We supply tools to glazing crews and are starting our own line of pane-setting machines. We need a hand-pushed vacuum manipulator that grips a pane, lifts it and holds it in the opening while the crew fixes it.

1. Carry 250 kg. Panes run from 300 x 1000 mm to 2 x 4 m.
2. Lift the pane's centre from 1.1 to 2.0 m above the floor within a minute. Throughout, the gripping face must stand at least 300 mm ahead of the front wheels, and the pane must keep its attitude.
3. In the opening, allow 45° of swing each way, portrait or landscape, 8° of tilt each way and 120 mm of sideways adjustment.
4. On level floors the moment that keeps the machine down must be at least 1.3 times the pane's forward tipping moment.
5. Without a pane, pass a doorway 1.0 m wide and 2.0 m high, and fit a goods lift 2.2 m deep. Mass, ready to work: 350 kg at most.
6. Set 20 panes a shift away from the mains. Recharge from a 230 V socket.
7. Meet EN 13155 for building sites, with two separate vacuum circuits that can each hold twice the pane's weight.
8. Loss of any energy supply must drop neither pane nor arm, and the pane must still be lowerable. If a pane breaks away, the head may rise at no more than 0.2 m/s.
9. The first five units go to crews this season. Wearing parts must be ones they can buy and fit themselves.
10. We expect 40 machines a year. The maker is a steel fabrication and machine shop. It has no budget for press tools or moulds, and its mill can't take a welded frame longer than about 600 mm.

## Design

**Reach against tipping**

The pane weighs 2.45 kN and hangs ahead of the front wheels, so I start with the moments about the front axle. A telescopic mast would pass the doorway, but it lifts straight up and would still need a boom to reach 300 mm past the wheels. A parallelogram arm gives height and reach together and keeps the head upright without a control system.

I set the shoulder 1200 mm high and 220 mm ahead of the steering axis, with 1065 mm to the wrist. From the wrist it is 280 mm to the swing axis and 265 mm more to the cup faces. Swinging from -30° to +45°, the arm carries the head's centre from 0.95 to 2.24 m. With a wheelbase of 1190 mm the cups reach 640 mm past the front axle when the arm is level, and the pane tips with 250 x 0.64 = 160 kg m.

My group masses give about 244 kg m against that. The batteries decide it: 90 kg lying 1.33 m behind the front axle supply 120 kg m. Placed over the front axle they would leave 124, and the machine would fall forward. So they sit crosswise in two trays behind the column and double as the counterweight.

The front wheels stay close together for the doorway, and the steered twin wheel at the rear gives little width. Each side therefore gets a swing-out stabiliser whose roller stands 695 mm from the centreline and 2 mm above the floor. Its post pins up 75 mm for travel.

**One air supply for lifting and gripping**

The cups need vacuum, and ejectors make it from compressed air. An electric spindle could lift the pane too, but it would add a motor drive with its own controls and brake. I lift with air.

Pane, head and arm need about 3.55 kN m at the shoulder with the beam level. The cylinder's lever is 250 mm there, 219 mm at the bottom and 180 mm at the top. The worst force is 14.4 kN near 20°, and I allow 15 kN with the cylinder's own weight and friction. A 160 mm bore would need 7.5 bar, while the compressors only cut in at 7. A 200 mm bore, less the 16 mm damper rod, gives 31,200 mm² x 0.52 MPa = 16.2 kN at a sealed limit of 5.2 bar. That is 8% in hand, which is thin, but the limit also refuses a gross overload.

Air stores energy, so a lost pane would throw the arm up. A hydraulic damper inside the hollow piston rod holds the piston to 25 mm/s. At the shortest lever that is 25 x 1065 / 180 = 0.15 m/s at the head. A catalogue cylinder has no room for the damper, so we build this one from honed tube, turned heads, square end plates and four tie rods. A spring-shut valve on each port traps the air when the lift control is released or the supply fails. A guarded bleed valve on the column lowers the pane without power.

**Arm and wrist**

The cylinder pushes on lugs 200 mm below the beam's axis, which bends the beam with 14.4 x 0.2 = 2.9 kN m. A 100 x 100 x 4 tube in S355 has about 45 cm³, so it sees 64 MPa. The upper link works in tension, up to 15 kN with the arm raised. A 30 x 2.5 tube has 216 mm² and carries that at 69 MPa, and its M20 rod ends are rated at 42.5 kN. Shoulder, wrist, tilt and both cylinder ends share one 25 mm ground pin and one needle bearing size, so a crew needs few spares.

**Placing the pane**

Each movement at the head has its own axis, and only tilt is powered.

- Swing: a 40 mm kingpin in two taper roller bearings. With the side shift in the middle it carries about 760 N m, and at its end 800, or 127 MPa against a yield of 335. An index pin holds it every 15°, to 45° each way, and a stop ends the swing 1° beyond. A 4 m pane upright at 2.0 m would strike a stabiliser at about 50°.
- Side shift: 150 mm on two guide bars, by a Tr20 x 4 screw. At full shift the bushes carry some 20 kN. With a friction of 0.1 that takes 2 kN of thrust and about 3 N m at the hand knob. The screw locks itself.
- Tilt: 10° each way. Two 80 mm cylinders on a 165 mm lever give 930 N m at 6 bar, and the pane and cross need about 565. Air alone would be springy, so a hydraulic speed check between them paces the tilt and locks it.
- Rotation: 270° by hand, with an index pin every 45°. The hoses pass through the 20 mm bore of the spindle and twist there, which saves a rotary union.

**Four cups and a narrow pane**

A 300 mm pane limits the cup. One of 260 mm leaves 20 mm each side, while a 300 mm cup would leave nothing. Four sit on a 615 mm square. The narrow pane takes two of them, 875 mm overall, with the other two shut by their own valves.

At the alarm level of 78 kPa, a 244 mm sealing diameter and a friction of 0.5, one cup holds 1.82 kN in shear. Four hold 3.0 times the pane. Each circuit feeds two opposite cups, and two hold only 1.49 times. Six cups would cure that, but they put more mass where it costs most stability. The head must have them all the same, with each circuit's three evenly round its centre: they hold 3 x 1.82 / 2.45 = 2.2 times, and tipping and lift force need working out again.

**Making forty**

Plates are laser cut, tubes sawn, and frames MAG welded and powder coated with their bores masked. Covers and trays are folded sheet. The shoulder, wrist and mast fit the mill and are bored after welding. The chassis and the beam don't, so they are only drilled and reamed in jigs. The steering shaft runs in a self-aligning flanged bearing below and a plain bush above, which forgive weld distortion. Axles lie in reamed holes, and set screws hold them from below. Wheels, cups, bearings, valves, compressors and plungers are bought.

Two 12 V, 150 Ah batteries in series feed two 360 W compressors, which fill a 7 litre receiver. A priority valve shuts off the lift below 6 bar, which keeps air for vacuum and tilt. The hoses to the head follow the beam in one loom, with slack at shoulder and wrist.

The batteries go in before the arm, so the counterweight is there first. Then come shoulder, beam, wrist, link and lift cylinder, and last the head. For service, a battery slides out once its leads, clamp and tray lip are unbolted.

**Check against the brief**

The model below still lacks the changes I call for; six cups, glass feelers, stabiliser valves and handlebar brake hold up its release.

1. 250 kg: not shown yet. The lift force has only 8% in hand on estimated masses and friction, and less with six cups, so it has to be worked out again from weighed parts, then tested. On building sites the cups allow less, see 7. Pane sizes: met, as two cups cover 260 x 875 mm and a 4 m pane upright can hang 0.24 m off the floor.
2. Height 0.95 to 2.24 m: met. Reach past the tyres is least at 2.0 m, where it is 382 mm: met. Full lift on the compressors alone: 302 mm at an estimated 7 mm/s = 43 s with the ejectors idle, to be tested. The link keeps the pane's attitude: met.
3. Swing 45° each way, rotation 270°, tilt 10°, shift 150 mm: met, each on its own. But a 2 x 4 m pane, 2.236 m from centre to corner, turns only 2 mm above the floor with the arm fully up, so it must first be leaned back 10°, which leaves about 69 mm. Missed for some combinations: with a 4 m pane upright at 2.0 m and swung 45°, the stabiliser is about 75 mm behind the glass, and 8° of forward lean brings the pane's foot back by 270 mm. Feelers at stabilisers and front wheels must stop tilt and lift before the glass touches, as raising the pane draws it back too, and must let both reverse. Such a pane must be swung first and leaned last, as feelers can't stop a swing by hand; does the buyer need both movements at once on 4 m panes?
4. 244 / 160 = 1.5: met by estimate, to be proved in a tipping test. Two more cups would have to add (244 - 1.3 x 160) / 0.64 = 56 kg to spoil it.
5. Width 894 mm over the four cups' handles, height 1.40 m and length 1.93 m with the arm down: met. Six cups on a 660 mm circle measure 660 + 2 x 143 = 946 mm with such handles and pass too. Mass: missed. The groups add up to about 400 kg. Lighter batteries can't save the 50 kg: (244 - 50 x 1.33) / 160 = 1.1. Will the buyer take 400 kg plus two cups?
6. At five minutes of compressor running a pane, 20 panes take 1.2 of 3.6 kWh: to be tested. Mains charger fitted, 1.2 kWh / 0.36 kW = 3.3 h plus losses: met.
7. Two separate circuits: met. Twice the weight on each: missed, at 1.49. Until the head changes, the building-site limit is 185 kg. The friction of 0.5, above all on wet glass, and the rest of EN 13155 aren't shown and need testing before release.
8. Trapped air, stored vacuum and manual lowering: provided, to be tested. Breakaway at 0.15 m/s: met by calculation.
9. First five this season: no tooling to wait for, but the lift damper's delivery time is still open. Crews fitting their own wheels and cups, each held by one M10 screw or M16 nut: met. Missed until a crew has fitted them itself: the lift damper, lead screw and guide bars, which are made to order, so we stock them, and the pressed-in bearings, which need a workshop, so each machine comes with a screw puller.
10. No press tools or moulds, and no large frame on the mill, where the longest, the shoulder, measures 483 mm: met.

Two more weak spots are mine. The parking brake can't be reached from the handlebar, and needs a cable and a latching lever there in place of its index pin, with a spring to free the shoes. And the loaded machine tips on a slope of about 7°, or 4° with the stabilisers folded, so it belongs on level floors only. Valves at each stabiliser's hinge and post must block the lifting of a pane until the leg is out and its post pinned down.

design.py (build123d, millimetres) builds the pieces and their assembly, and ends with product, the parts list, where each made piece names the folder of its shop programs. Its other words: bodies: what moves as one, the first standing still; joins: how the copies of a body hold; joints: a tree, each at 0 in the pose drawn; stops: copies that meet at the end of a range; loops: pins that close a linkage; couples: gears, screws, belts and cables; followers: pushed along until they touch; rolls: how it runs on the floor; cables: drawn only; order: each copy with the way it comes from, and how far; show: about six seconds of the product at work; along: threaded on before the wire is fixed; carries: the load of its use; yearly: how many are made in a year; spec: the ratings, loads, sizes and flows of such a product; turn: leaves its place by turning; drives: what moves each axis; tools: tool points with their payload; unit: two parts of one bought reducer or screw. Part 1 of 6:

FILE: design.py
"""Mobile pneumatic glazing manipulator, 250 kg: x to its right, y forward, the origin under the steering axis."""

import math

from build123d import *


# Tube walls, plate thicknesses, fits and threads are sized for the 250 kg pane

# ---- Running gear
WHEELBASE = 1190
WHEEL_D, WHEEL_W, WHEEL_HUB, RIM_D = 250, 50, 60, 200
AXLE_Z, AXLE_D = WHEEL_D / 2, 25
FRONT_WHEEL_X, REAR_WHEEL_X = 292, 95
END_PLAY = 0.5
WASHER_D, WASHER_T, THRUST_D, THRUST_T = 40, 4, 38, 2
END_TAP, END_TAP_DEPTH = 10, 25  # in axles, pins and guide bars
AXLE_SCREW, AXLE_SCREW_L = 6, 16  # the ground axles lie in reamed holes, and set screws hold them from below

# ---- Chassis
COLUMN, COLUMN_WALL, COLUMN_Z0, COLUMN_Z1 = 100, 4, 335, 1220
BULKHEAD_T, BULKHEAD_Z0, BULKHEAD_Z1 = 6, 350, 600
SPINE_X, SPINE_T, SPINE_Y, SPINE_SLOPE = 100, 4, COLUMN / 2 + BULKHEAD_T, 42
SPINE_Z0, SPINE_Z1 = 105, 209
KNEE_R = 100  # the side plates' inside corner, where the top deck hands its load over to them
DRAIN_D, DRAIN_RUN = 10, 40  # in the spine's level floor, ahead of its bend
DECK_T, BOTTOM_T, DECK_BEND, APRON_S0, APRON_S1 = 4, 3, 8, 50, 390
DECK_TOP_Z, DECK_BOTTOM_Z = 582, 365  # where the two decks meet the bulkhead
CROSS_W, CROSS_H, CROSS_WALL, CROSS_X = 60, 100, 3, 250
SPINE_END = WHEELBASE - CROSS_W / 2
PLATE = 10  # cheeks, forks, lugs and brackets
GUARD_Y, GUARD_T, GUARD_Z0, GUARD_Z1 = WHEELBASE + 50, 3, 190, 400
TANK_D, TANK_L, TANK_Y, TANK_Z, TANK_PAD_X = 150, 470, WHEELBASE - 30, 320, 120
TANK_TOP, TANK_BOTTOM, RELIEF_X, INLET_X, TANK_PORT_Z = TANK_D / 2 + 10, -TANK_D / 2 - 5, 150, 60, 25
CAP_T, CAP_FRONT = 15, 72
CHEEK_OUTLINE = [(-25, 850, 10), (160, 850, 25), (160, 1090, 40), (150, 1130, 40), (150, 1340, 15), (110, 1340, 15), (85, 1240, 40), (65, 1135, 15), (-25, 1135, 10)]
CHEEK_BOLTS = [(112, 1025), (126, 1200)]
AXLE_PLATE_Z0 = 90
AXLE_PLATE_OUTLINE = [(995, 105, 25), (1120, 105, 30), (1145, AXLE_PLATE_Z0, 10), (GUARD_Y, AXLE_PLATE_Z0, 10), (GUARD_Y, 250), (1220, 250, 8), (1195, 222, 20), (1110, 215, 30), (995, 160, 20)]
MINUS_RUN, LOOM_CLIP, SMALL_CLIP, LARGE_CLIP, CLIP_REACH = [(240, 345), (370, 140), (600, 140)], (155, 975), 10, 18, 20  # where the leads are clipped to spine and cheek
SPINE_PLUG, PLUG_HOLE, PLUG_HEAD = (185, 320), 30, 35
SPINE_LUG, SPINE_LUG_AT = (12, 20, 90), (265, 165)  # on the left side: thickness, width and height; y and lower end
COLUMN_SCREW_Z, CHEEK_CLIP = (1010, 1035, 1060), (35, 960)  # the clip is on the left cheek

# ---- Batteries and their rack
BATTERY_L, BATTERY_W, BATTERY_H = 485, 172, 240  # 12 V 150 Ah block
TERMINAL_X, TERMINAL_Y, LID_SEAMS = 205, 45, (36, 17)
POLE_D, POLE_H, CAP_H, PAD_D, PAD_T = 22, 8, 16, 20, 3  # terminal caps, and rubber pads that take up the batteries' tolerance
TRAY_X, TRAY_W, TRAY_T, TRAY_BEND, TRAY_LIP, TRAY_BACK = BATTERY_L / 2 + PAD_T, 178, 3, 4, 24, 90
TRAY_DROP, LIP_SCREWS = 24, [(-200, -14), (200, -14)]  # the lip unbolts, so that a battery slides straight out
TRAY_Z = (362, 652)
UPRIGHT_W, UPRIGHT_D, UPRIGHT_WALL, UPRIGHT_Z0, UPRIGHT_Z1 = 20, 40, 2, 340, 905
BRACE_T, BRACE_R, BRACE_BAND = 4, 115, 13
ANGLE, ANGLE_T, ANGLE_X, TIE_DROP = 30, 3, 270, 15
BATTERY_Y = -COLUMN / 2 - TRAY_T - BATTERY_W / 2
TIE_X = TRAY_X + UPRIGHT_W / 2
TIE_Z = [z + TRAY_T + BATTERY_H - TIE_DROP for z in TRAY_Z]

# ---- Compressors, hood and valve box
HOOD_X, HOOD_Y0, HOOD_Y1, HOOD_Z, SHEET, SHEET_BEND = 165, 580, 915, 435, 1.5, 2
HOOD_L, HOOD_Y = HOOD_Y1 - HOOD_Y0, (HOOD_Y0 + HOOD_Y1) / 2
HOOD_WINDOW, HOOD_WINDOW_Y, HOOD_WINDOW_Z = (160, 150), 18, 335
SHELF_T, SHELF_LIP, HOOD_SCREW_Y, HOOD_SCREW_Z = 5, 46, 140, 238
SHELF_WINDOWS = [(-128, 46), (-32, 70), (94, 114)]  # cooling air: middle and length
COMPRESSOR_X, COMPRESSOR_FEET = 80, [(x, y) for x in (-56, 56) for y in (-85, 20)]
FILTER_AT, LEAD_WAY = (35, 55), (124, 145)
GROMMET_HOLE = 16
COVER_X, COVER_S0, COVER_S1, COVER_H, COVER_SIDE, COVER_FOOT = 100, 80, 505, 200, 140, 24  # s runs down the sloping deck
COVER_SCREWS = [(x, s) for s in (COVER_S0 - 14, COVER_S1 + 14) for x in (-82, 82)]
HOSE_WAY, DECK_EARTH, COVER_EARTH = (24, 96, 120), (88, 485), (20, 160)
# A cable entry frame shuts the cover's upper hose way against rain: x, height and diameter of each lead in it
ENTRIES = {"battery": (60, 63, 8), "stop": (60, 40, 6), "charger": (34, 100, 5), "balance": (-6, 106, 10), "lift": (-4, 84, 10), "controls": (0, 60, 12),
           "blocking": (18, 42, 8), "head": (-4, 30, 16)}
ENTRY_T, ENTRY_SCREWS = 10, [(HOSE_WAY[0] + k * 36, COVER_S0 - 17) for k in (-1, 1)]
PANEL_HOLE, PANEL_N, PANEL_S = 22.3, 135, (223, 396, 466)  # IEC 60947-5-1 panel holes: gauge, lamp, charging socket
# Units on the deck under the cover: x, s, width, length
CHARGER, CONTACTOR, FUSE, ALARM, PRESSURE_SWITCH = (-52, 180, 70, 170), (45, 132, 60, 80), (35, 208, 30, 60), (66, 220, 26, 60), (68, 290, 40, 60)
MANIFOLD, VALVES, VALVE_PITCH, CHARGER_GLAND = (-45, 345, 80, 130), 8, 12, (0, 55, 120)
PRIORITY_VALVE, STOP_VALVE, LOAD_LIMITER = (20, 458, 24, 76), (44, 458, 24, 76), (68, 458, 24, 76)  # ganged, with common air passages
REGULATORS, EJECTORS = [(20, 300, 36, 80), (67, 372, 36, 80)], [(-68, 458, 28, 76), (-28, 458, 28, 76)]
VALVE_BODY, AIR_PORT_N, AIR_PORT_DEPTH = 48, 22, 11  # length of a valve's or regulator's body; its G1/4 ports
DECK_UNITS = [CHARGER, CONTACTOR, FUSE, ALARM, PRESSURE_SWITCH, MANIFOLD, PRIORITY_VALVE, STOP_VALVE, LOAD_LIMITER, *REGULATORS, *EJECTORS]
# Units on the level deck behind the receiver: x, y, width, length
AIR_FILTER, VACUUM_TANKS, VACUUM_TANK_D = (0, 1000, 36, 70), [(54, 1005, 40, 170), (-54, 1005, 40, 170)], 64
LEVEL_Z = SPINE_Z1 - DECK_T
FOOT_T, FOOT_EDGE = 4, 7
DECK_SCREWS = [(x, s + k * (length / 2 - FOOT_EDGE)) for x, s, _, length in DECK_UNITS for k in (-1, 1)] + ENTRY_SCREWS
LEVEL_SCREWS = [(x, y + k * (length / 2 - FOOT_EDGE)) for x, y, _, length in (AIR_FILTER, *VACUUM_TANKS) for k in (-1, 1)]
CONSOLE_Z, ISOLATOR_Z, COLUMN_UNIT = 1110, 960, (66, 76)
CONSOLE_W = 84  # knob and gauge side by side
RELEASE_X, RELEASE_Z, RELEASE_UNIT = 22, 1183, (40, 60)  # on the left the release button, for the left hand while the right works the cups' valve; on the right the lowering valve
REAR_UNITS = [(0, CONSOLE_Z, COLUMN_UNIT), (0, ISOLATOR_Z, COLUMN_UNIT), (-RELEASE_X, RELEASE_Z, RELEASE_UNIT), (RELEASE_X, RELEASE_Z, RELEASE_UNIT)]
REAR_SCREWS = [(x, z + k * (unit[1] / 2 - FOOT_EDGE)) for x, z, unit in REAR_UNITS for k in (-1, 1)]

# ---- Taper roller bearing ISO 355 30208 of the kingpin
TAPER_BORE = 40  # bore
TAPER_OD = 80  # outside diameter
TAPER_T = 19.75  # width in all, back to back
TAPER_B = 18  # width of the inner ring
TAPER_CW = 16  # width of the outer ring
TAPER_RI = 1.5  # inner ring: corner radius at the back, smallest
TAPER_RO = 1.5  # outer ring: corner radius at the back, smallest
TAPER_ROLLER = 9.4  # roller diameter, middle
TAPER_N = 17  # rollers
TAPER_ANGLE = 13.856  # outer raceway from the axis
TAPER_LEAN = 11.992  # roller axis from the shaft's axis
TAPER_APEX = -131.026  # height where the cones meet
TAPER_S = 144.387  # from there to the roller's middle
TAPER_JOURNAL = TAPER_BORE + 0.02  # m6
TAPER_SEAT, TAPER_SHOULDER = 29, 70
SEAL_D, SEAL_W = 55, 8  # DIN 3760 seal 55 x 80 x 8

# ---- Flanged bearing unit UCFL208 under the column: it lines itself up within 2 degrees, so the chassis needs no boring
UNIT_A, UNIT_W, UNIT_G, UNIT_HUB = 175, 100, 15, 36  # flange's length, width and thickness; height of the housing
UNIT_E, UNIT_HOLE, UNIT_BOLT = 144, 16, 14  # bolt spacing, hole and bolt
UNIT_BORE, UNIT_RIM, UNIT_B, UNIT_Z = 40, 51.8, 49.2, 51.2  # inner ring's bore, outside and length; height in all
UNIT_GRUB, UNIT_END, UNIT_GRUBS = 8, 8, (210, 330)  # grub screws: size, distance from the ring's end, angles

# ---- Steering
FOOT_H, FOOT_EDGE_X, FOOT_SIDE, FOOT_HOLE = 15, 90, 58, 60
FOOT_Z = COLUMN_Z0 - FOOT_H
POST_D, POST_Z0, POST_SEAT, POST_NECK, POST_SPIGOT = 55, 95, 52, 10, 25
POST_Z1, POST_JOURNAL = FOOT_Z - UNIT_Z, UNIT_BORE - 0.02  # h7
SHAFT_D, SHAFT_WALL, STEM_TOP = 35, 5, 1360  # one rear wheel on a bump bends it with 190 N m, 61 MPa
SHAFT_Z0 = POST_Z1 + POST_SEAT + POST_NECK
SHAFT_JOURNAL, SHAFT_JOURNAL_Z = SHAFT_D - 0.15, COLUMN_Z1 - 10  # ground from there up
STEER_BUSH_OD, STEER_BUSH_FLANGE = 39, 47  # ISO 3547 flanged bush
BUSH_L, BUSH_T = 16, 2
DISC_T, STEER_DISC_R, STEER_STOP_R, STEER_RANGE = 8, 75, 57, 75
STEER_DISC_Z = COLUMN_Z1 + CAP_T + BUSH_T + END_PLAY
HUB_D, STEM_T, STEM_BOLTS, STEM_TIE_Y = 60, 6, (1275, 1335), -40  # two bolts go through the shaft, two through sleeves behind the hub
BAR_D, BAR_WALL, BAR_BEND, BAR_X, BAR_Y, BAR_Z, BAR_END = 32, 2, 64, 190, -130, 1285, 970
STEM_OUTLINE = [(45, 1250, 5), (45, 1355, 12), (-45, 1355, 12), (-85, 1308, 30), (BAR_Y, 1308), (BAR_Y, 1262), (-60, 1250, 30)]
GRIP_D, GRIP_L, CONTROL_Z, CONTROL_T = 40, 215, 1200, 4
CONTROL_VALVES, STOP_BUTTON = [(-58, 0), (58, 0), (-104, 0)], (0, -55)  # tilt, cups and lift
VACUUM_GAUGES = [(-21, 50), (21, 50)]  # one for each circuit
STOP_D, STOP_HEAD, STOP_ROOT = 10, 16, 10  # the head of a DIN 7984 M10 screw ends each hand-turned axis

# ---- Index plunger of brake, stabilisers, swing and turn
PLUNGER_D = 16  # body's thread
PLUNGER_PITCH = 1.5  # thread pitch, fine
PLUNGER_PIN = 10  # pin diameter, hardened, -0.02 to -0.05
PLUNGER_TRAVEL = 8  # the pin stands out by, and draws back by
PLUNGER_THREAD = 26  # thread length under the hexagon
PLUNGER_AF = 19  # hexagon across flats
PLUNGER_HEX = 8  # hexagon height
PLUNGER_KNOB = 31  # knob diameter
PLUNGER_KNOBH = 29  # knob height
INDEX_HOLE = PLUNGER_PIN + 0.3
OVERRUN, LEG_OVERRUN = 1, 2  # each stop lies this far beyond the last index hole, so that the pin drops in

# ---- Spring pins ISO 8752 of the brake, the stabilisers' posts and the shift screw's knob
CROSS_PIN_D = 8  # nominal diameter: that of the drilled hole
CROSS_PIN_L = 40  # length
CROSS_PIN_WALL = 1.5  # wall thickness
CROSS_PIN_CHAMFER = 1.8  # length of the tapered ends
CROSS_PIN_SLOT = 0.96  # slot width, fitted
KNOB_PIN_D = 4  # nominal diameter: that of the drilled hole
KNOB_PIN_L = 24  # length
KNOB_PIN_WALL = 0.8  # wall thickness
KNOB_PIN_CHAMFER = 0.75  # length of the tapered ends
KNOB_PIN_SLOT = 0.48  # slot width, fitted

# ---- Parking brake: two shoes on a cross shaft press 3.0, 4.7 or 5.6 into the front tyres; a plunger holds the lever off or in one of these three notches
BRAKE_Y, BRAKE_Z, BRAKE_LEAN, BRAKE_NOTCHES, BRAKE_SHORT = WHEELBASE - 165, 135, 15, (14, 21, 28), 4
BRAKE_THROW = BRAKE_NOTCHES[-1]
LEVER_T, LEVER_W, LEVER_L, LEVER_HUB, LEVER_STOP_R, LEVER_LOCK_R = 15, 18, 320, 25, 95, 130
SHOE_T, SHOE_REACH, SHOE_TIP, SHOE_X = 25, 42, 4, 279
LEVER_X = SPINE_X + 2
LEVER_CLEAR = math.degrees(math.asin((LEVER_W + STOP_HEAD) / 2 / LEVER_STOP_R)) + OVERRUN
LEVER_OFF, LEVER_ON = 90 + BRAKE_LEAN, 90 + BRAKE_LEAN - BRAKE_THROW
SHOE_ANGLE = math.degrees(math.atan2(AXLE_Z - BRAKE_Z, WHEELBASE - BRAKE_Y)) + BRAKE_THROW + BRAKE_SHORT

# ---- Stabilisers
LEG_X, LEG_Y, LEG_Z, LEG, LEG_WALL, LEG_TAIL, LEG_L = 190, 950, 170, 40, 4, 65, 455
LEG_LOCK_R, QUADRANT_R, LEG_STOP_D = 50, 65, 16
LEG_STOP = (LEG + LEG_STOP_D) / 2 / (math.cos(math.radians(LEG_OVERRUN)) - math.sin(math.radians(LEG_OVERRUN)))
PIN_HOLE, LEG_SLEEVE_D, LEG_SLEEVE_L, LEG_PLAY, LEG_SCREW_L = 16.1, 22, 49, 0.3, 70  # the hinge
LEG_TOP = LEG / 2 + DISC_T
LUG_Z = (LEG_Z + LEG_TOP - LEG_SLEEVE_L - LEG_PLAY - PLATE, LEG_Z + LEG_TOP + LEG_PLAY)
LEG_POST_T, LEG_POST_Z0, LEG_POST_Z1, ROLLER_D, ROLLER_W, ROLLER_Z = 20, 25, 212, 90, 30, 47
# The roller's post slides in a guide on the leg's end and is pinned in steps: down to work, 75 up to travel
POST_RISE, POST_STEP, POST_LOCK_Z = 75, 15, 170
LEG_GUIDE, LEG_GUIDE_L, LEG_BOSS_D, ROLLER_SPACER = (30, 50, 4), 64, 25, (22, 2.5, 10)
LEG_GUIDE_Z = ROLLER_Z + ROLLER_SPACER[0] / 2 + POST_RISE + OVERRUN
POST_PIN_Z = LEG_GUIDE_Z + LEG_GUIDE_L + OVERRUN + CROSS_PIN_D / 2
ROLLER_SCREW_L = ROLLER_SPACER[2] + ROLLER_W

# ---- Parallelogram arm
SHOULDER_Y, SHOULDER_Z, ARM_L, ARM_ANGLE, ARM_LOW, ARM_HIGH = 220, 1200, 1065, 28, -30, 45
LINK_RISE, RAM_DROP, ROD_PIN = 150, 250, (975, -200)
BEAM, BEAM_WALL, BEAM_Y0, BEAM_Y1, BEAM_CAP_T = 100, 4, 120, 965, 3
PIN_D, PIN_L, BOSS_D, BOSS_L = 25, BEAM + 2 * PLATE, 45, 95
NEEDLE_OD, NEEDLE_W = 32, 30  # HK 2530 drawn cup: 45 kN static, and at most 16.5 kN on one at the wrist
INNER_X = BOSS_L / 2 - PLATE  # inside of shoulder, wrist and mast plates
SHOULDER_BACK, SHOULDER_TOP, BACK_T = -138, 185, 6
SHOULDER_OUTLINE = [(SHOULDER_BACK, SHOULDER_TOP, 26), (32, SHOULDER_TOP, 25), (32, 70, 60), (58, -50, 80), (58, -210, 60), (35, -298, 35), (-70, -298, 30), (SHOULDER_BACK, -220, 30)]
SLEEVE_D, SLEEVE_WALL = 25, 4
FORK_R, FORK_L, CARRY_Y = 42, 270, 180
NOSE_OUTLINE = [(790, FORK_R, 8), (790, -FORK_R, 8), (850, -FORK_R, 20), (950, -238, 35), (1012, -238, 32), (1012, -FORK_R, 25), (ARM_L + FORK_R, -FORK_R, 40), (ARM_L + FORK_R, FORK_R, 40)]
HANDLE_D, HANDLE_WALL, HANDLE_BEND, HANDLE_X, HANDLE_Y, HANDLE_DROP, HANDLE_GRIP = 22, 2, 44, 140, 880, 235, 110
EYE_Y, EYE_LAP = 640, 35  # the eye laps the beam's right wall, so that shackle and sling pass the link
CLIP_Y, CLIP_Z, BEAM_SCREW_Y, BEAM_SCREW_Z = (380, 560, 740), -16, (360, 725), -5
SMALL_BEAM_SCREWS = [(360, 22), (382, -5), (355, -20)]  # on the left side
LINK_D, LINK_WALL, LINK_GAP, INSERT_L, INSERT_HEAD, LINK_BOSS_D, JAM_NUT_H = 30, 2.5, 45, 36, 10, 35, 10
LINK_Y0, LINK_BANDS = LINK_GAP + INSERT_HEAD, (370, 780)

# ---- Rod end ISO 12240-4 of the link: 42.5 kN static; the link pulls 15 kN with the arm up, and 27.5 kN with twice the pane
ROD_END_D = 20  # bore in the ball (H7)
ROD_END_TH = 20  # thread
ROD_END_PITCH = 1.5  # thread pitch
ROD_END_B = 25  # ball width
ROD_END_C = 18  # eye width
ROD_END_HEAD = 50  # eye diameter
ROD_END_BALL = 34.93  # ball diameter
ROD_END_H = 78  # ball's centre to the end of the stud
ROD_END_TL = 47  # thread length
LINK_HOLE = ROD_END_D + 0.1

# ---- Lift cylinder; s runs from its base pin toward the rod's eye
BORE, BARREL_WALL, ROD_D, CAP, CAP_PLATE_T, TIE_SQUARE = 200, 5, 50, 220, 15, 175  # ISO 15552 bore and tie-rod square
CAP_S0, CAP_S1, HEAD_FLANGE, HEAD_SPIGOT = 215, 625, 4, 12
BARREL_S0, BARREL_S1 = CAP_S0 + CAP_PLATE_T + HEAD_FLANGE, CAP_S1 - CAP_PLATE_T - HEAD_FLANGE
PORT_R, PORT_D, PORT_PITCH = 76, 20.955, 1.814  # G1/2
QUARTER_D, QUARTER_PITCH = 13.157, 1.337  # G1/4
PILOT_D, PILOT_L, GLAND_D, GLAND_L, ROD_BUSH_OD, ROD_BUSH_L, ROD_SEAL_OD, ROD_SEAL_W = 40, 8, 80, 35, 55, 30, 60, 7
CORD, GROOVE_D, GROOVE_W = 3, 195.2, 4  # static O-rings
PISTON_T, PISTON_SEAT, PISTON_POCKET, POCKET_D, PISTON_GROOVE_D, PISTON_GROOVE_W, BAND_W, BAND_T = 36, 5, 18, 52, 188, 7.5, 10, 1.5
LIP_SEAL_W, LIP_T, LIP_PRESS = 7, 1, 0.6  # two thin lips, for low friction
PISTON_SEAL_Z, BAND_Z, BUFFER = 10, 20, (110, 60, 5)
ROD_L, EYE_L, EYE_R, EYE_T = 496, 60, 41, 25
ROD_WALL, ROD_PLUG_H, ROD_SPIGOT = 4, 12, 10  # the rod is a tube, plugged under the eye
# A hydraulic damper lies in the rod and ties piston, rod and eye together; its own rod is bolted to the rear head with the piston home, which centres it
DAMPER_D, DAMPER_NOSE_D, DAMPER_PITCH, DAMPER_NOSE_L, DAMPER_NUT, DAMPER_STUD_D, DAMPER_STUD_L = 40, 24, 1.5, 29, (36, 12), 12, 42
DAMPER_ROD_D, DAMPER_ROD_L, DAMPER_COLLAR, DAMPER_BORE_L, DAMPER_GAP = 16, 385, (20, 5), 355, 2
NOSE_SEAL, STUD_SEAL, STUD_HOLE, SOCKET_WAY = (32, 24.7, 2), (18, 12.7, 1.5), DAMPER_STUD_D + 0.5, 32
DAMPER_L = ROD_L - NOSE_SEAL[2] - ROD_SPIGOT - DAMPER_GAP
FEELER_D, FEELER_OUT, FEELER_TRAVEL = 5, 14, 10  # the end valve's plunger: it trips after 3, with the piston 6 above its buffer
ROD_LEAD_IN = 2  # length of the ground lead-in; the seal goes on over a fitting sleeve
VALVE_H, VALVE_PORT_H, FITTING_H, PORT_WAY = 44, 32, 22, 36  # a blocking valve on each port
ELBOW_H, ELBOW_REACH, ELBOW_D = 16.5, 27, 18  # push-in elbow G1/4 for 10 hose
ELBOW_S = BARREL_S0 - HEAD_FLANGE - VALVE_H - ELBOW_H
FORK_RUN = Pos(ELBOW_S, PORT_R) * Rot(0, 0, 225)  # from the elbow the hose runs down and back, outside the left fork
FORK_CLIP_AT = FORK_RUN * Pos(90, CLIP_REACH + 4)  # the clip takes hose and pilot loom side by side
BARREL_FLARE = 1  # 30 degree lead-in for the O-rings
RAM_FORK_R, FORK_BASE_T, RAM_FORK_SCREWS = 47, 12, [(x, y) for x in (-30, 30) for y in (-30, 30)]

# ---- Wrist and head; y from the kingpin, z from the wrist pin
KINGPIN_Y, KING_D, KING_Z0, KING_Z1 = 280, 100, -22, 88
WRIST_TOP = KING_Z1 - PLATE
WRIST_NOSE = KINGPIN_Y - math.sqrt((KING_D / 2) ** 2 - INNER_X ** 2)
WRIST_OUTLINE = [(-38, -38, 35), (30, -38, 30), (100, 0, 40), (WRIST_NOSE, 0), (WRIST_NOSE, WRIST_TOP), (36, WRIST_TOP, 20), (32, 185, 25), (-38, 185, 25)]
LOCK_R, SWING_DISC_R, SWING_INDEX = 80, 93, (-45, 45)  # index disc under the slide; at 50 degrees a 4 m pane would strike a stabiliser
SWING_RANGE = (SWING_INDEX[0] - OVERRUN, SWING_INDEX[1] + OVERRUN)
# The kingpin carries 760 N m through a 6 fillet round its collar (70 MPa), which the disc's bore clears; on top it is welded in a groove and dressed flush
KING_FILLET, KING_GROOVE = 6, 5
SWING_DISC_Z = KING_Z1 + 1
BASE_Z, BASE_T, SLIDE_X, SLIDE_T, SLIDE_Y0, SLIDE_Y1 = SWING_DISC_Z + DISC_T, 12, 51, 15, -85, 100
DISC_SCREWS = [(x, y) for x in (-20, 20) for y in (-42, 48)]
BUSH_BORE, BUSH_OD, GUIDE_BUSH_L, WIPER_W, CHROME = 30, 38, 12, 4, 0.02  # each bronze bush lies between two wipers; the bars are hard-chromed
KING_CAP_T, SLIDE_CHEEK_T = 12, GUIDE_BUSH_L + 2 * WIPER_W
GUIDE_Y, GUIDE_Z, LEAD_Y, SHIFT = (-55, 70), 137, 8, 150  # the two guide bars of the side shift
LEAD_D, LEAD_PITCH, JOURNAL_D, JOURNAL_BUSH = 20, 4, 12, 14  # Tr20 x 4: its 15.5 root leaves clean journals and a whole shoulder
NUT_SCREWS = [(-24, -28), (24, 28)]
# Two thrust bearings hold the screw at the right carriage end, and its left end floats
THRUST_BALL_D, THRUST_BALL_H, KNOB_SHIM, LEAD_PLAY, LEAD_FLOAT, JOURNAL_BUSH_L = 26, 9, 1.5, 0.1, 4, 12
KNOB_D, KNOB_LOBES, KNOB_PIN_Z = 70, 7, 9
CARRIAGE_X = SLIDE_X + SHIFT / 2
TABLE_Z, TABLE_Y0, TABLE_SCREW_Y, TABLE_WINDOW = 166, -118, (-20, 36), (150, 56, -25)
TILT_Y, TILT_Z, TILT_RANGE = 70, 212, 10
JACK_X, JACK_Y, JACK_Z0, JACK_Z1, JACK_EYE, YOKE, EAR_T = 115, -95, 200, 470, 20, 25, 20
JACK_BODY, JACK_SQUARE, JACK_ROD = 95.5, 72, 20  # ISO 21287, 80 bore
# A hydraulic speed check between the tilt cylinders paces the tilt and locks it; a rib takes its pull across the table
CHECK_Y, CHECK_Z, CHECK_D, CHECK_BODY, CHECK_ROD_D, CHECK_EYE_D, CHECK_EYE_W = -70, 430, 40, (18, 150), 14, 24, 13.5
CHECK_PIN, CHECK_GAP, CHECK_BOSS_D, CHECK_LUG_T, CHECK_SCREW_L, CHECK_PORT = 12, 13.8, 25, 8, 30, (0, -27, 16)
CHECK_BOSS_GAP = 16  # the upper eye floats between the mast's bosses, and the lugs locate the lower one
CHECK_L, CHECK_HOLE = math.hypot(CHECK_Y - JACK_Y, CHECK_Z - JACK_Z0), CHECK_PIN + 0.1
TABLE_RIB_Y, TABLE_RIB_H = -73, 35
SPINDLE_Z, SPINDLE_D, SPINDLE_BORE, SPINDLE_OD, SPINDLE_W = 285, 35, 20, 62, 14  # bearings 6007
HOUSING_Y0, HOUSING_Y1, MAST_FRONT = 25, 143, 153
MAST_OUTLINE = [(38, 182, 28), (102, 182, 25), (MAST_FRONT, 250, 20), (MAST_FRONT, 325, 12), (60, 345, 40), (-72, 496, 12), (-121, 496, 12), (-121, 445, 12), (5, 310, 30), (15, 245, 30)]
TURN_DISC_Y, TURN_DISC_R, TURN_STOP_R, TURN_STOP_ANGLE, TURN_INDEX = MAST_FRONT + 1, 93, 103, -22, 135
TURN_RANGE = TURN_INDEX + OVERRUN
FLANGE_PCD = 100  # tool flange, six M10
HUB_Y, HUB_T, HUB_FRONT_T, HUB_R, HUB_ARM_W, HUB_ARM_R = TURN_DISC_Y + PLATE, 6, 4, 100, 84, 235
SPOKE_W, SPOKE_H, SPOKE_WALL, SPOKE_R0, SPOKE_R1 = 60, 40, 3, 100, 350
SPOKE_BOLTS, HOLDER_SCREWS = (135, 205), (280, 325)
ARM_SLEEVE = (16, 2.5, SPOKE_H)  # takes the bolt's squeeze
HOLDER_W, HOLDER_H, HOLDER_R0, HOLDER_R1 = 50, 30, 250, 460
SPOKE_Y = HUB_Y + HUB_T
HOLDER_Y = SPOKE_Y + SPOKE_WALL
CUP_R, CUP_D, CUP_FACE_Y, CUP_PORT = 435, 260, 265, 75
CUP_H = CUP_FACE_Y - HOLDER_Y - HOLDER_H
BRIDGE, BRIDGE_H, STRAP_T, STRAP_SCREW_X = 112, 45, 6, 16
TEE_R, TEE_SCREW_X, TEE_W, TEE_H, TEE_ANGLES = 80, 15, 24, 25, (0, 90)  # one tee for each vacuum circuit
CONNECTOR, CONNECTOR_Y, CONNECTOR_Z = (36, 64), -10, 375
CONNECTOR_SCREWS = [(CONNECTOR_Y, CONNECTOR_Z + k * (CONNECTOR[1] / 2 - FOOT_EDGE)) for k in (-1, 1)]

# ---- Fasteners: coarse pitch; ISO 4762 head and key; ISO 4017 flats and head; ISO 4032 height
PITCH = {4: 0.7, 5: 0.8, 6: 1, 8: 1.25, 10: 1.5, 12: 1.75, 16: 2}
SOCKET = {4: (7, 3), 5: (8.5, 4), 6: (10, 5), 8: (13, 6), 10: (16, 8), 12: (18, 10), 16: (24, 14)}
SHOULDER_SCREW = {12: (18, 9, 6, 10, 16), 16: (24, 11, 8, 12, 18)}  # ISO 7379: head, its height, key, thread, its length
HEXAGON = {4: (7, 2.8, 3.2), 6: (10, 4, 5.2), 8: (13, 5.3, 6.8), 10: (16, 6.4, 8.4), 12: (18, 7.5, 10.8), 14: (21, 8.8, 12.8), 16: (24, 10, 14.8), 20: (30, 12.5, 18)}
FIT, TIGHT, WELD_GAP, LEAD_IN = 0.04, 0.04, 0.3, 0.5  # a running fit, a pressed ring, a joint to be welded
GROUND_EDGE = 0.4  # the lead-in of bars that are only sawn and ground
NEEDLE_SEAT, TAPER_HOUSING, ROD_SEAL_SEAT = NEEDLE_OD - TIGHT, TAPER_OD - TIGHT, ROD_SEAL_OD - TIGHT
SPINDLE_JOURNAL, SPINDLE_SEAT = SPINDLE_D + 0.01, SPINDLE_OD - 0.01  # k5 and K7: they take 0.013 of the C3 bearings' 0.015 to 0.033 of clearance

X, Y, Z = (1, 0, 0), (0, 1, 0), (0, 0, 1)
LEFT, BACK, DOWN = (-1, 0, 0), (0, -1, 0), (0, 0, -1)
STAND = (Align.CENTER, Align.CENTER, Align.MIN)
HANG = (Align.CENTER, Align.CENTER, Align.MAX)


# ---------------------------------------------------------------- sketches and features


def polar(radius, angle):
    return radius * math.cos(math.radians(angle)), radius * math.sin(math.radians(angle))


def profile(corners, plane=Plane.XY):
    """An outline through corners (u, v) or (u, v, radius)."""
    with BuildSketch(plane) as sketch:
        turn = sum(a[0] * b[1] - a[1] * b[0] for a, b in zip(corners, [*corners[1:], corners[0]]))
        Polygon(*[c[:2] for c in corners][:: 1 if turn > 0 else -1], align=None)
        for u, v, radius in (c for c in corners if len(c) > 2):
            fillet(sketch.vertices().sort_by_distance((u, v, 0))[0], radius)
    return sketch.sketch


def half_section(corners):
    """What is revolved about z: corners (r, z) or (r, z, chamfer)."""
    with BuildSketch(Plane.XZ) as sketch:
        Polygon(*[c[:2] for c in corners], align=None)
        for r, z, length in (c for c in corners if len(c) > 2):
            chamfer(sketch.vertices().sort_by_distance((r, z, 0))[0], length)
    return sketch.sketch


def bent(path, thickness, radius, plane):
    """The section of a bent sheet: one face follows the path, the metal lies to its left."""
    ways = [(Vector(b) - Vector(a)).normalized() for a, b in zip(path, path[1:])]
    near, far = [], []
    for point, a, b in zip(path, [ways[0], *ways], [*ways, ways[-1]]):
        inner = Vector(point) + Vector(-a.Y - b.Y, a.X + b.X) * thickness / (1 + a.dot(b))
        turn = a.cross(b).Z
        radii = [(), ()] if abs(turn) < 1e-6 else [(radius + thickness,), (radius,)][:: 1 if turn > 0 else -1]
        near.append((*point, *radii[0]))
        far.append((inner.X, inner.Y, *radii[1]))
    return profile(near + far[::-1], plane)


def box_section(width, height, wall):
    with BuildSketch() as sketch:
        RectangleRounded(width, height, 2 * wall)
        RectangleRounded(width - 2 * wall, height - 2 * wall, wall, mode=Mode.SUBTRACT)
    return sketch.sketch


def ring(outside, inside):
    with BuildSketch() as sketch:
        Circle(outside / 2)
        Circle(inside / 2, mode=Mode.SUBTRACT)
    return sketch.sketch


def stop_disc(radius, root, stop_radius, stop_angle, low, high):
    """A disc whose rim is cut back to root wherever a stop screw passes as the disc turns from low to high."""
    clear = math.degrees(math.asin(STOP_HEAD / 2 / stop_radius))
    start, end = stop_angle - high - clear, stop_angle - low + clear
    with BuildSketch() as sketch:
        Circle(radius)
        Polygon((0, 0), *[polar(2 * radius, start + (end - start) * k / 4) for k in range(5)], align=None, mode=Mode.SUBTRACT)
        Circle(root)
    return sketch.sketch


def aim(point, way):
    """A place at point whose z points along way."""
    return Location(Plane(origin=point, z_dir=way, x_dir=Y if abs(way[0]) > 0.9 else X))


def holes(diameter, *spots, way=Z):
    """Through holes; a tapped one is drawn at its thread's major diameter."""
    with Locations(*[aim(spot, way) for spot in spots]):
        Hole(diameter / 2)


def bores(diameter, depth, *spots, way=Z):
    """Flat-bottomed holes from a face that looks along way."""
    with Locations(*[aim(spot, way) for spot in spots]):
        Cylinder(diameter / 2, depth, align=HANG, mode=Mode.SUBTRACT)


def tapped(size, depth, *spots, way=Z):
    """Blind threads from a face that looks along way; the core hole runs on for three pitches and ends in the drill's point."""
    core, deep = (size - PITCH[size]) / 2, depth + 3 * PITCH[size]
    bores(size, depth, *spots, way=way)
    bores(2 * core, deep, *spots, way=way)
    with Locations(*[aim(spot, way) * Pos(0, 0, -deep) for spot in spots]):
        Cone(0, core, core / math.tan(math.radians(59)), align=HANG, mode=Mode.SUBTRACT)


def block(width, length, height, *spots, radius=2):
    """Adds upright blocks with rounded corners, standing on the spots."""
    with BuildSketch() as sketch:
        RectangleRounded(width, length, radius)
    for spot in spots or [(0, 0, 0)]:
        extrude(sketch.sketch.moved(Location(spot)), amount=height)


def stud(diameter, length, *spots, way=Z):
    """Adds round bosses that stand on the spots and point along way."""
    with Locations(*[aim(spot, way) for spot in spots or [(0, 0, 0)]]):
        Cylinder(diameter / 2, length, align=STAND)


def hexagon(flats, height, z=0):
    with BuildSketch(Plane.XY.offset(z)) as sketch:
        RegularPolygon(flats / 2, 6, major_radius=False)
    extrude(sketch.sketch, amount=height)


def clip_spots():
    """On the spine's side, for the battery's minus lead: each clip's screw, turned along its stretch of the lead."""
    stretches = [(Vector(a), Vector(b)) for a, b in zip(MINUS_RUN, MINUS_RUN[1:])]
    return [Pos((a + b) / 2) * Rot(0, 0, math.degrees(math.atan2((b - a).Y, (b - a).X))) * Pos(0, CLIP_REACH) for a, b in stretches]


def slope_run(drop):
    return drop / math.sin(math.radians(SPINE_SLOPE))


def knee(drop):
    return SPINE_Y + drop / math.tan(math.radians(SPINE_SLOPE))


# ---------------------------------------------------------------- chassis

LEVER_STOPS = [polar(LEVER_STOP_R, LEVER_OFF + LEVER_CLEAR), polar(LEVER_STOP_R, LEVER_ON - LEVER_CLEAR)]


def make_column():
    with BuildPart() as column:
        extrude(box_section(COLUMN, COLUMN, COLUMN_WALL), amount=COLUMN_Z1 - COLUMN_Z0)
        bores(4, COLUMN_WALL, *[(x, -COLUMN / 2, z - COLUMN_Z0) for x, z in (*REAR_SCREWS, *[(0, z) for z in COLUMN_SCREW_Z])], way=BACK)
    return column.part


def make_column_foot():
    with BuildPart() as foot:
        right = [(FOOT_SIDE, -FOOT_SIDE, 10), (FOOT_EDGE_X, -18, 14), (FOOT_EDGE_X, 18, 14), (FOOT_SIDE, FOOT_SIDE, 10)]
        extrude(profile(right + [(-x, -y, radius) for x, y, radius in right]), amount=FOOT_H)
        holes(FOOT_HOLE, (0, 0))
        holes(UNIT_BOLT, (-UNIT_E / 2, 0), (UNIT_E / 2, 0))
    return foot.part


def make_column_cap():
    with BuildPart() as cap:
        extrude(profile([(-COLUMN / 2, -COLUMN / 2, 10), (COLUMN / 2, -COLUMN / 2, 10), (COLUMN / 2, CAP_FRONT, 22), (-COLUMN / 2, CAP_FRONT, 22)]), amount=CAP_T)
        holes(STEER_BUSH_OD, (0, 0))
        holes(STOP_D, (0, STEER_STOP_R))
    return cap.part


def make_column_cheek():
    with BuildPart() as cheek:
        extrude(profile(CHEEK_OUTLINE), amount=PLATE)
        holes(16.25, *CHEEK_BOLTS)
        holes(4, (LOOM_CLIP[0] - CLIP_REACH, LOOM_CLIP[1]), (CHEEK_CLIP[0] + CLIP_REACH, CHEEK_CLIP[1]))
    return cheek.part


def make_bulkhead():
    with BuildPart() as bulkhead:
        block(2 * SPINE_X + 12, BULKHEAD_Z1 - BULKHEAD_Z0, BULKHEAD_T, radius=8)
    return bulkhead.part


def make_spine_side():
    top, skirt = DECK_TOP_Z + 2 * DECK_T, COVER_H - COVER_SIDE - DECK_T

    def on_slope(run, rise):
        (y, z), (u, v) = polar(run, -SPINE_SLOPE), polar(rise, 90 - SPINE_SLOPE)
        return SPINE_Y + y + u, top + z + v

    underside = [(SPINE_Y, DECK_BOTTOM_Z), (knee(DECK_BOTTOM_Z - SPINE_Z0), SPINE_Z0, DECK_BEND + BOTTOM_T), (SPINE_END, SPINE_Z0)]
    apron = [(*on_slope(APRON_S1, 0), 10), (*on_slope(APRON_S1 - 30, skirt), 10), (*on_slope(APRON_S0, skirt), 10)]
    with BuildPart() as plate:
        extrude(profile([*underside, (SPINE_END, SPINE_Z1), (knee(top - SPINE_Z1), SPINE_Z1, KNEE_R), *apron, (SPINE_Y, top)]), amount=SPINE_T)
        holes(AXLE_D + 1, (BRAKE_Y, BRAKE_Z))
        holes(4, *[place.position for place in clip_spots()])
        holes(PLUG_HOLE, SPINE_PLUG)
    return plate.part


def make_spine_lug():
    with BuildPart() as lug:
        Box(*SPINE_LUG, align=STAND)
    return lug.part


RIB_H = SPINE_Z1 - 2 * DECK_T - SPINE_Z0 - BOTTOM_T


def make_spine_rib():
    # Carries the load of the stabilisers' hinges across the spine
    with BuildPart() as rib:
        with BuildSketch() as sketch:
            Rectangle(2 * (SPINE_X - SPINE_T), RIB_H)
            chamfer(sketch.vertices(), 8)
        extrude(amount=DECK_T)
    return rib.part


def make_brake_sector():
    foot, top = SPINE_Z1 - BRAKE_Z, LEVER_LOCK_R + 12
    with BuildPart() as sector:
        extrude(profile([(-55, foot), (53, foot), (53, foot + 30, 20), (42, top, 12), (-46, top, 12), (-55, foot + 30, 20)]), amount=PLATE)
        holes(STOP_D, *LEVER_STOPS)
        holes(INDEX_HOLE, *[polar(LEVER_LOCK_R, LEVER_OFF - notch) for notch in (0, *BRAKE_NOTCHES)])
    return sector.part


def deck_section(drop, thickness, end=SPINE_END):
    run, level = slope_run(drop), polar(end - knee(drop), SPINE_SLOPE)
    return bent([(0, 0), (run, 0), (run + level[0], level[1])], thickness, DECK_BEND, Plane.YZ)


def make_top_deck():
    with BuildPart() as deck:
        extrude(deck_section(DECK_TOP_Z - SPINE_Z1 + 2 * DECK_T, DECK_T, SPINE_END + 0.3), amount=SPINE_X - SPINE_T, both=True)  # it meets the cross member's round corner
        holes(4, *DECK_SCREWS, *COVER_SCREWS, DECK_EARTH)
        with Locations(*[SLOPE.inverse() * Pos(x, y, LEVEL_Z) for x, y in LEVEL_SCREWS]):
            Cylinder(2, DECK_T, align=HANG, mode=Mode.SUBTRACT)
    return deck.part


def make_bottom_deck():
    with BuildPart() as deck:
        extrude(deck_section(DECK_BOTTOM_Z - SPINE_Z0, BOTTOM_T), amount=SPINE_X - SPINE_T, both=True)
        with Locations(Pos(0, slope_run(DECK_BOTTOM_Z - SPINE_Z0)) * Rot(SPINE_SLOPE, 0, 0) * Pos(0, DRAIN_RUN)):
            Cylinder(DRAIN_D / 2, BOTTOM_T, align=STAND, mode=Mode.SUBTRACT)
    return deck.part


def make_cross_member():
    with BuildPart() as member:
        extrude(box_section(CROSS_W, CROSS_H, CROSS_WALL), amount=CROSS_X, both=True)
        bores(6, CROSS_WALL, (0, -CROSS_H / 2, 0), way=BACK)  # vent
    return member.part


def make_axle_plate():
    with BuildPart() as plate:
        extrude(profile(AXLE_PLATE_OUTLINE), amount=PLATE)
        holes(AXLE_D, (WHEELBASE, AXLE_Z))
        holes(AXLE_D + WELD_GAP, (BRAKE_Y, BRAKE_Z))
        bores(AXLE_SCREW, AXLE_Z - AXLE_PLATE_Z0, (WHEELBASE, AXLE_PLATE_Z0, PLATE / 2), way=BACK)
    return plate.part


def ground_bar(diameter, length, edge=1):
    with BuildPart() as bar:
        revolve(half_section([(0, -length / 2), ((diameter - FIT) / 2, -length / 2, edge), ((diameter - FIT) / 2, length / 2, edge), (0, length / 2)]), Axis.Z)
        tapped(END_TAP, END_TAP_DEPTH, (0, 0, length / 2))
        tapped(END_TAP, END_TAP_DEPTH, (0, 0, -length / 2), way=DOWN)
    return bar.part


FRONT_AXLE_L = 2 * (FRONT_WHEEL_X + END_PLAY) + WHEEL_HUB
REAR_AXLE_L = 2 * (REAR_WHEEL_X + END_PLAY) + WHEEL_HUB


def make_front_axle():
    return ground_bar(AXLE_D, FRONT_AXLE_L, GROUND_EDGE)


def make_rear_axle():
    return ground_bar(AXLE_D, REAR_AXLE_L, GROUND_EDGE)


def make_end_washer():
    with BuildPart() as washer:
        extrude(ring(WASHER_D, END_TAP + 0.5), amount=WASHER_T)
    return washer.part


def make_tank_guard():
    x = CROSS_X + PLATE
    with BuildPart() as guard:
        extrude(profile([(-x, GUARD_Z0, 4), (x, GUARD_Z0, 4), (x, GUARD_Z1, 50), (-x, GUARD_Z1, 50)]), amount=GUARD_T)
        holes(11, (-TANK_PAD_X, TANK_Z), (TANK_PAD_X, TANK_Z))
    return guard.part


def make_battery_tray():
    with BuildPart() as tray:
        extrude(bent([(TRAY_T - TRAY_W, -TRAY_DROP), (TRAY_T - TRAY_W, 0), (0, 0), (0, TRAY_BACK)], TRAY_T, TRAY_BEND, Plane.YZ), amount=TRAY_X, both=True)
        holes(6.6, *[(x, 0, z) for x, z in LIP_SCREWS], way=Y)
    return tray.part


def make_tray_lip():
    x = TRAY_X + BRACE_T
    with BuildPart() as lip:
        extrude(profile([(-x, -TRAY_DROP, 4), (x, -TRAY_DROP, 4), (x, TRAY_LIP, 4), (-x, TRAY_LIP, 4)]), amount=TRAY_T)
        holes(6.6, *LIP_SCREWS)
    return lip.part


def make_rack_upright():
    with BuildPart() as upright:
        extrude(box_section(UPRIGHT_W, UPRIGHT_D, UPRIGHT_WALL), amount=UPRIGHT_Z1 - UPRIGHT_Z0)
        holes(8.5, *[(0, 0, z - UPRIGHT_Z0) for z in TIE_Z], way=Y)
    return upright.part


def make_rack_brace():
    front, centre = -UPRIGHT_D, (-UPRIGHT_D - 10 - BRACE_R, TRAY_LIP + BRACE_R)
    with BuildPart() as brace:
        extrude(profile([(front, -10), (front, centre[1] + 5), (front - 10, centre[1] + 5), (front - 10, TRAY_LIP, BRACE_R), (-TRAY_W, TRAY_LIP, 3), (-TRAY_W, -10, 3)]), amount=BRACE_T)
        with BuildSketch():
            Polygon((front - 8, TRAY_LIP - 8), (front - 8, centre[1]), (centre[0], TRAY_LIP - 8), align=None)
            with Locations(centre):
                Circle(BRACE_R + BRACE_BAND, mode=Mode.SUBTRACT)
        extrude(amount=BRACE_T, mode=Mode.SUBTRACT)
    return brace.part


def make_battery_clamp():
    with BuildPart() as clamp:
        extrude(profile([(0, 0), (ANGLE, 0), (ANGLE, ANGLE_T), (ANGLE_T, ANGLE_T), (ANGLE_T, ANGLE), (0, ANGLE)]), amount=ANGLE_X, both=True)
        holes(9, *[(0, ANGLE_T + TIE_DROP, z) for z in (-TIE_X, TIE_X)], way=X)
    return clamp.part


def make_compressor_shelf():
    x = HOOD_X - SHEET
    with BuildPart() as shelf:
        extrude(bent([(-x, SHELF_LIP), (-x, 0), (x, 0), (x, SHELF_LIP)], SHELF_T, SHELF_T + 1, Plane.XZ), amount=HOOD_L / 2, both=True)
        for y, length in SHELF_WINDOWS:
            with BuildSketch():
                with Locations((0, y)):
                    RectangleRounded(2 * SPINE_X - 24, length, 12)
            extrude(amount=SHELF_T, mode=Mode.SUBTRACT)
        holes(6, *[(k * COMPRESSOR_X + u, v) for k in (-1, 1) for u, v in COMPRESSOR_FEET])
        holes(GROMMET_HOLE, LEAD_WAY)
        holes(6, *[(0, y, HOOD_SCREW_Z - SPINE_Z1) for y in (-HOOD_SCREW_Y, HOOD_SCREW_Y)], way=X)
    return shelf.part


def make_hood():
    drop = SPINE_Z1 + SHELF_T - HOOD_Z
    with BuildPart() as hood:
        extrude(bent([(HOOD_X, drop), (HOOD_X, 0), (-HOOD_X, 0), (-HOOD_X, drop)], SHEET, SHEET_BEND, Plane.XZ), amount=HOOD_L / 2, both=True)
        with BuildSketch(Plane.YZ):
            with Locations((HOOD_WINDOW_Y, HOOD_WINDOW_Z - HOOD_Z)):
                RectangleRounded(*HOOD_WINDOW, 10)
        extrude(amount=HOOD_X, both=True, mode=Mode.SUBTRACT)
        holes(7, *[(0, y, HOOD_SCREW_Z - HOOD_Z) for y in (-HOOD_SCREW_Y, HOOD_SCREW_Y)], way=X)
        holes(PANEL_HOLE, FILTER_AT)
    return hood.part


def make_valve_cover():
    corner = SHEET + SHEET_BEND + 1
    low, high = COVER_S0 - COVER_FOOT - SHEET, COVER_S1 + COVER_FOOT + SHEET
    with BuildPart() as cover:
        sides = [(COVER_X, COVER_H - COVER_SIDE), (COVER_X, COVER_H), (-COVER_X, COVER_H), (-COVER_X, COVER_H - COVER_SIDE)]
        extrude(bent(sides, SHEET, SHEET_BEND, Plane.XZ.offset(-COVER_S1 + corner + SHEET)), amount=COVER_S1 - COVER_S0 - 2 * (corner + SHEET))
        ends = [(high, SHEET), (COVER_S1, SHEET), (COVER_S1, COVER_H), (COVER_S0, COVER_H), (COVER_S0, SHEET), (low, SHEET)]
        extrude(bent(ends, SHEET, SHEET_BEND, Plane.YZ), amount=COVER_X - corner - SHEET, both=True)
        bores(5, SHEET, *[(x, s, SHEET) for x, s in COVER_SCREWS])
        bores(4.5, SHEET, (COVER_EARTH[0], COVER_S1, COVER_EARTH[1]), way=Y)
        bores(PANEL_HOLE, SHEET, *[(COVER_X, s, PANEL_N) for s in PANEL_S], way=X)
        with BuildSketch(Plane.YZ.offset(-COVER_X)):
            with Locations((COVER_S1 - 70, PANEL_N)):
                with GridLocations(0, 28, 1, 3):
                    SlotOverall(90, 12)
        extrude(amount=SHEET, mode=Mode.SUBTRACT)
        with BuildSketch(Plane.XZ):  # hose ways through both ends, open below so that the cover lifts off over the hoses
            with Locations((HOSE_WAY[0], 0)):
                RectangleRounded(HOSE_WAY[1], 2 * HOSE_WAY[2], 12)
        extrude(amount=-high, mode=Mode.SUBTRACT)
    return cover.part


# ---------------------------------------------------------------- steering, brake and stabilisers


def make_steering_post():
    shoulder = POST_Z1 - POST_Z0
    seat, neck, spigot = shoulder + POST_SEAT, SHAFT_Z0 - POST_Z0, SHAFT_D / 2 - SHAFT_WALL - 0.1
    with BuildPart() as post:  # the neck is bevelled for a butt weld that passes through the bearing
        revolve(half_section([(0, 0), (POST_D / 2, 0, 2), (POST_D / 2, shoulder, 1), (POST_JOURNAL / 2, shoulder), (POST_JOURNAL / 2, seat, 1), (SHAFT_D / 2, seat),
            (SHAFT_D / 2, neck, 4), (spigot, neck), (spigot, neck + POST_SPIGOT, 1), (0, neck + POST_SPIGOT)]), Axis.Z)
        holes(AXLE_D, (0, 0, AXLE_Z - POST_Z0), way=X)
        bores(AXLE_SCREW, AXLE_Z - POST_Z0, (0, 0, 0), way=DOWN)
    return post.part


def make_steering_shaft():
    bore, step, top = SHAFT_D / 2 - SHAFT_WALL, SHAFT_JOURNAL_Z - SHAFT_Z0, STEM_TOP - SHAFT_Z0
    with BuildPart() as shaft:
        revolve(half_section([(bore, 0), (SHAFT_D / 2, 0), (SHAFT_D / 2, step), (SHAFT_JOURNAL / 2, step), (SHAFT_JOURNAL / 2, top), (bore, top)]), Axis.Z)
        holes(10.2, *[(0, 0, z - SHAFT_Z0) for z in STEM_BOLTS], way=X)
    return shaft.part


def sawn_tube(diameter, wall, length):
    with BuildPart() as tube:
        extrude(ring(diameter, diameter - 2 * wall), amount=length)
    return tube.part


WHEEL_SPACER = (32, 3, REAR_WHEEL_X - WHEEL_HUB / 2 - POST_D / 2)
BRAKE_SPACER = (32, 3, SHOE_X - CROSS_X - PLATE - END_PLAY)


def make_wheel_spacer():
    return sawn_tube(*WHEEL_SPACER)

def make_brake_spacer():
    return sawn_tube(*BRAKE_SPACER)


def make_steering_disc():
    with BuildPart() as disc:
        extrude(stop_disc(STEER_DISC_R, STEER_STOP_R - STOP_ROOT, STEER_STOP_R, 90, -STEER_RANGE, STEER_RANGE), amount=DISC_T)
        holes(SHAFT_D + 1, (0, 0))
    return disc.part


def make_stem_hub():
    length, bore = STEM_TOP - STEER_DISC_Z - DISC_T, SHAFT_D / 2
    with BuildPart() as hub:
        revolve(half_section([(bore, 0, 1), (HUB_D / 2, 0, 1), (HUB_D / 2, length, 2), (bore, length, 1)]), Axis.Z)
        holes(10.2, *[(0, 0, z - STEER_DISC_Z - DISC_T) for z in STEM_BOLTS], way=X)
    return hub.part


STEM_SPOTS = [(y, z) for y in (0, STEM_TIE_Y) for z in STEM_BOLTS]
STEM_SLEEVE = (16, 2.5, HUB_D)


def make_stem_plate():
    with BuildPart() as plate:
        extrude(profile(STEM_OUTLINE), amount=STEM_T)
        holes(BAR_D + WELD_GAP, (BAR_Y, BAR_Z))
        holes(11, *STEM_SPOTS)
    return plate.part


def make_stem_sleeve():
    return sawn_tube(*STEM_SLEEVE)


def bent_tube(points, radius, diameter, wall):
    with BuildPart() as tube:
        with BuildLine() as path:
            FilletPolyline(*points, radius=radius)
        with BuildSketch(Plane(origin=points[0], z_dir=Vector(points[1]) - Vector(points[0]))):
            Circle(diameter / 2)
            Circle(diameter / 2 - wall, mode=Mode.SUBTRACT)
        sweep(path=path.line)
    return tube.part


def make_handlebar():
    drop = BAR_END - BAR_Z
    return bent_tube([(-BAR_X, 0, drop), (-BAR_X, 0, 0), (BAR_X, 0, 0), (BAR_X, 0, drop)], BAR_BEND, BAR_D, BAR_WALL)


def make_control_plate():
    with BuildPart() as plate:
        extrude(profile([(-131, 28, 20), (-131, -28, 20), (-32, -28, 8), (-32, -82, 25), (32, -82, 25), (32, -28, 8), (85, -28, 20), (85, 28, 20),
            (44, 28, 8), (44, 72, 20), (-44, 72, 20), (-44, 28, 8)]), amount=CONTROL_T)
        holes(BAR_D + WELD_GAP, (0, 0))
        holes(PANEL_HOLE, *CONTROL_VALVES, STOP_BUTTON, *VACUUM_GAUGES)
    return plate.part


def make_brake_shaft():
    with BuildPart() as shaft:
        Cylinder(AXLE_D / 2, 2 * (SHOE_X + SHOE_T))
        holes(CROSS_PIN_D, *[(0, 0, k * (SHOE_X + SHOE_T / 2)) for k in (-1, 1)], way=Y)
        holes(CROSS_PIN_D, (0, 0, LEVER_X + LEVER_T / 2), way=polar(1, BRAKE_LEAN - SHOE_ANGLE) + (0,))
    return shaft.part


def make_brake_shoe():
    with BuildPart() as shoe:
        with BuildSketch():
            Circle(20)
            Polygon((6, -19), (SHOE_REACH + 1, -SHOE_TIP + 0.2), (SHOE_REACH + 1, SHOE_TIP - 0.2), (6, 19), align=None)
            with Locations((SHOE_REACH, 0)):
                Circle(SHOE_TIP)
        extrude(amount=SHOE_T)
        holes(AXLE_D + 0.1, (0, 0))
        holes(CROSS_PIN_D, (0, 0, SHOE_T / 2), way=Y)
    return shoe.part


def make_brake_lever():
    with BuildPart() as lever:
        with BuildSketch():
            Circle(LEVER_HUB)
            Rectangle(LEVER_W, LEVER_L, align=(Align.CENTER, Align.MIN))
            with Locations((0, LEVER_LOCK_R)):
                Circle(PLUNGER_D + 1)
        extrude(amount=LEVER_T)
        holes(AXLE_D + WELD_GAP, (0, 0))
        holes(PLUNGER_D, (0, LEVER_LOCK_R))
        holes(CROSS_PIN_D, (0, 0, LEVER_T / 2), way=X)
        tapped(6, 14, (0, LEVER_L, LEVER_T / 2), way=Y)
    return lever.part
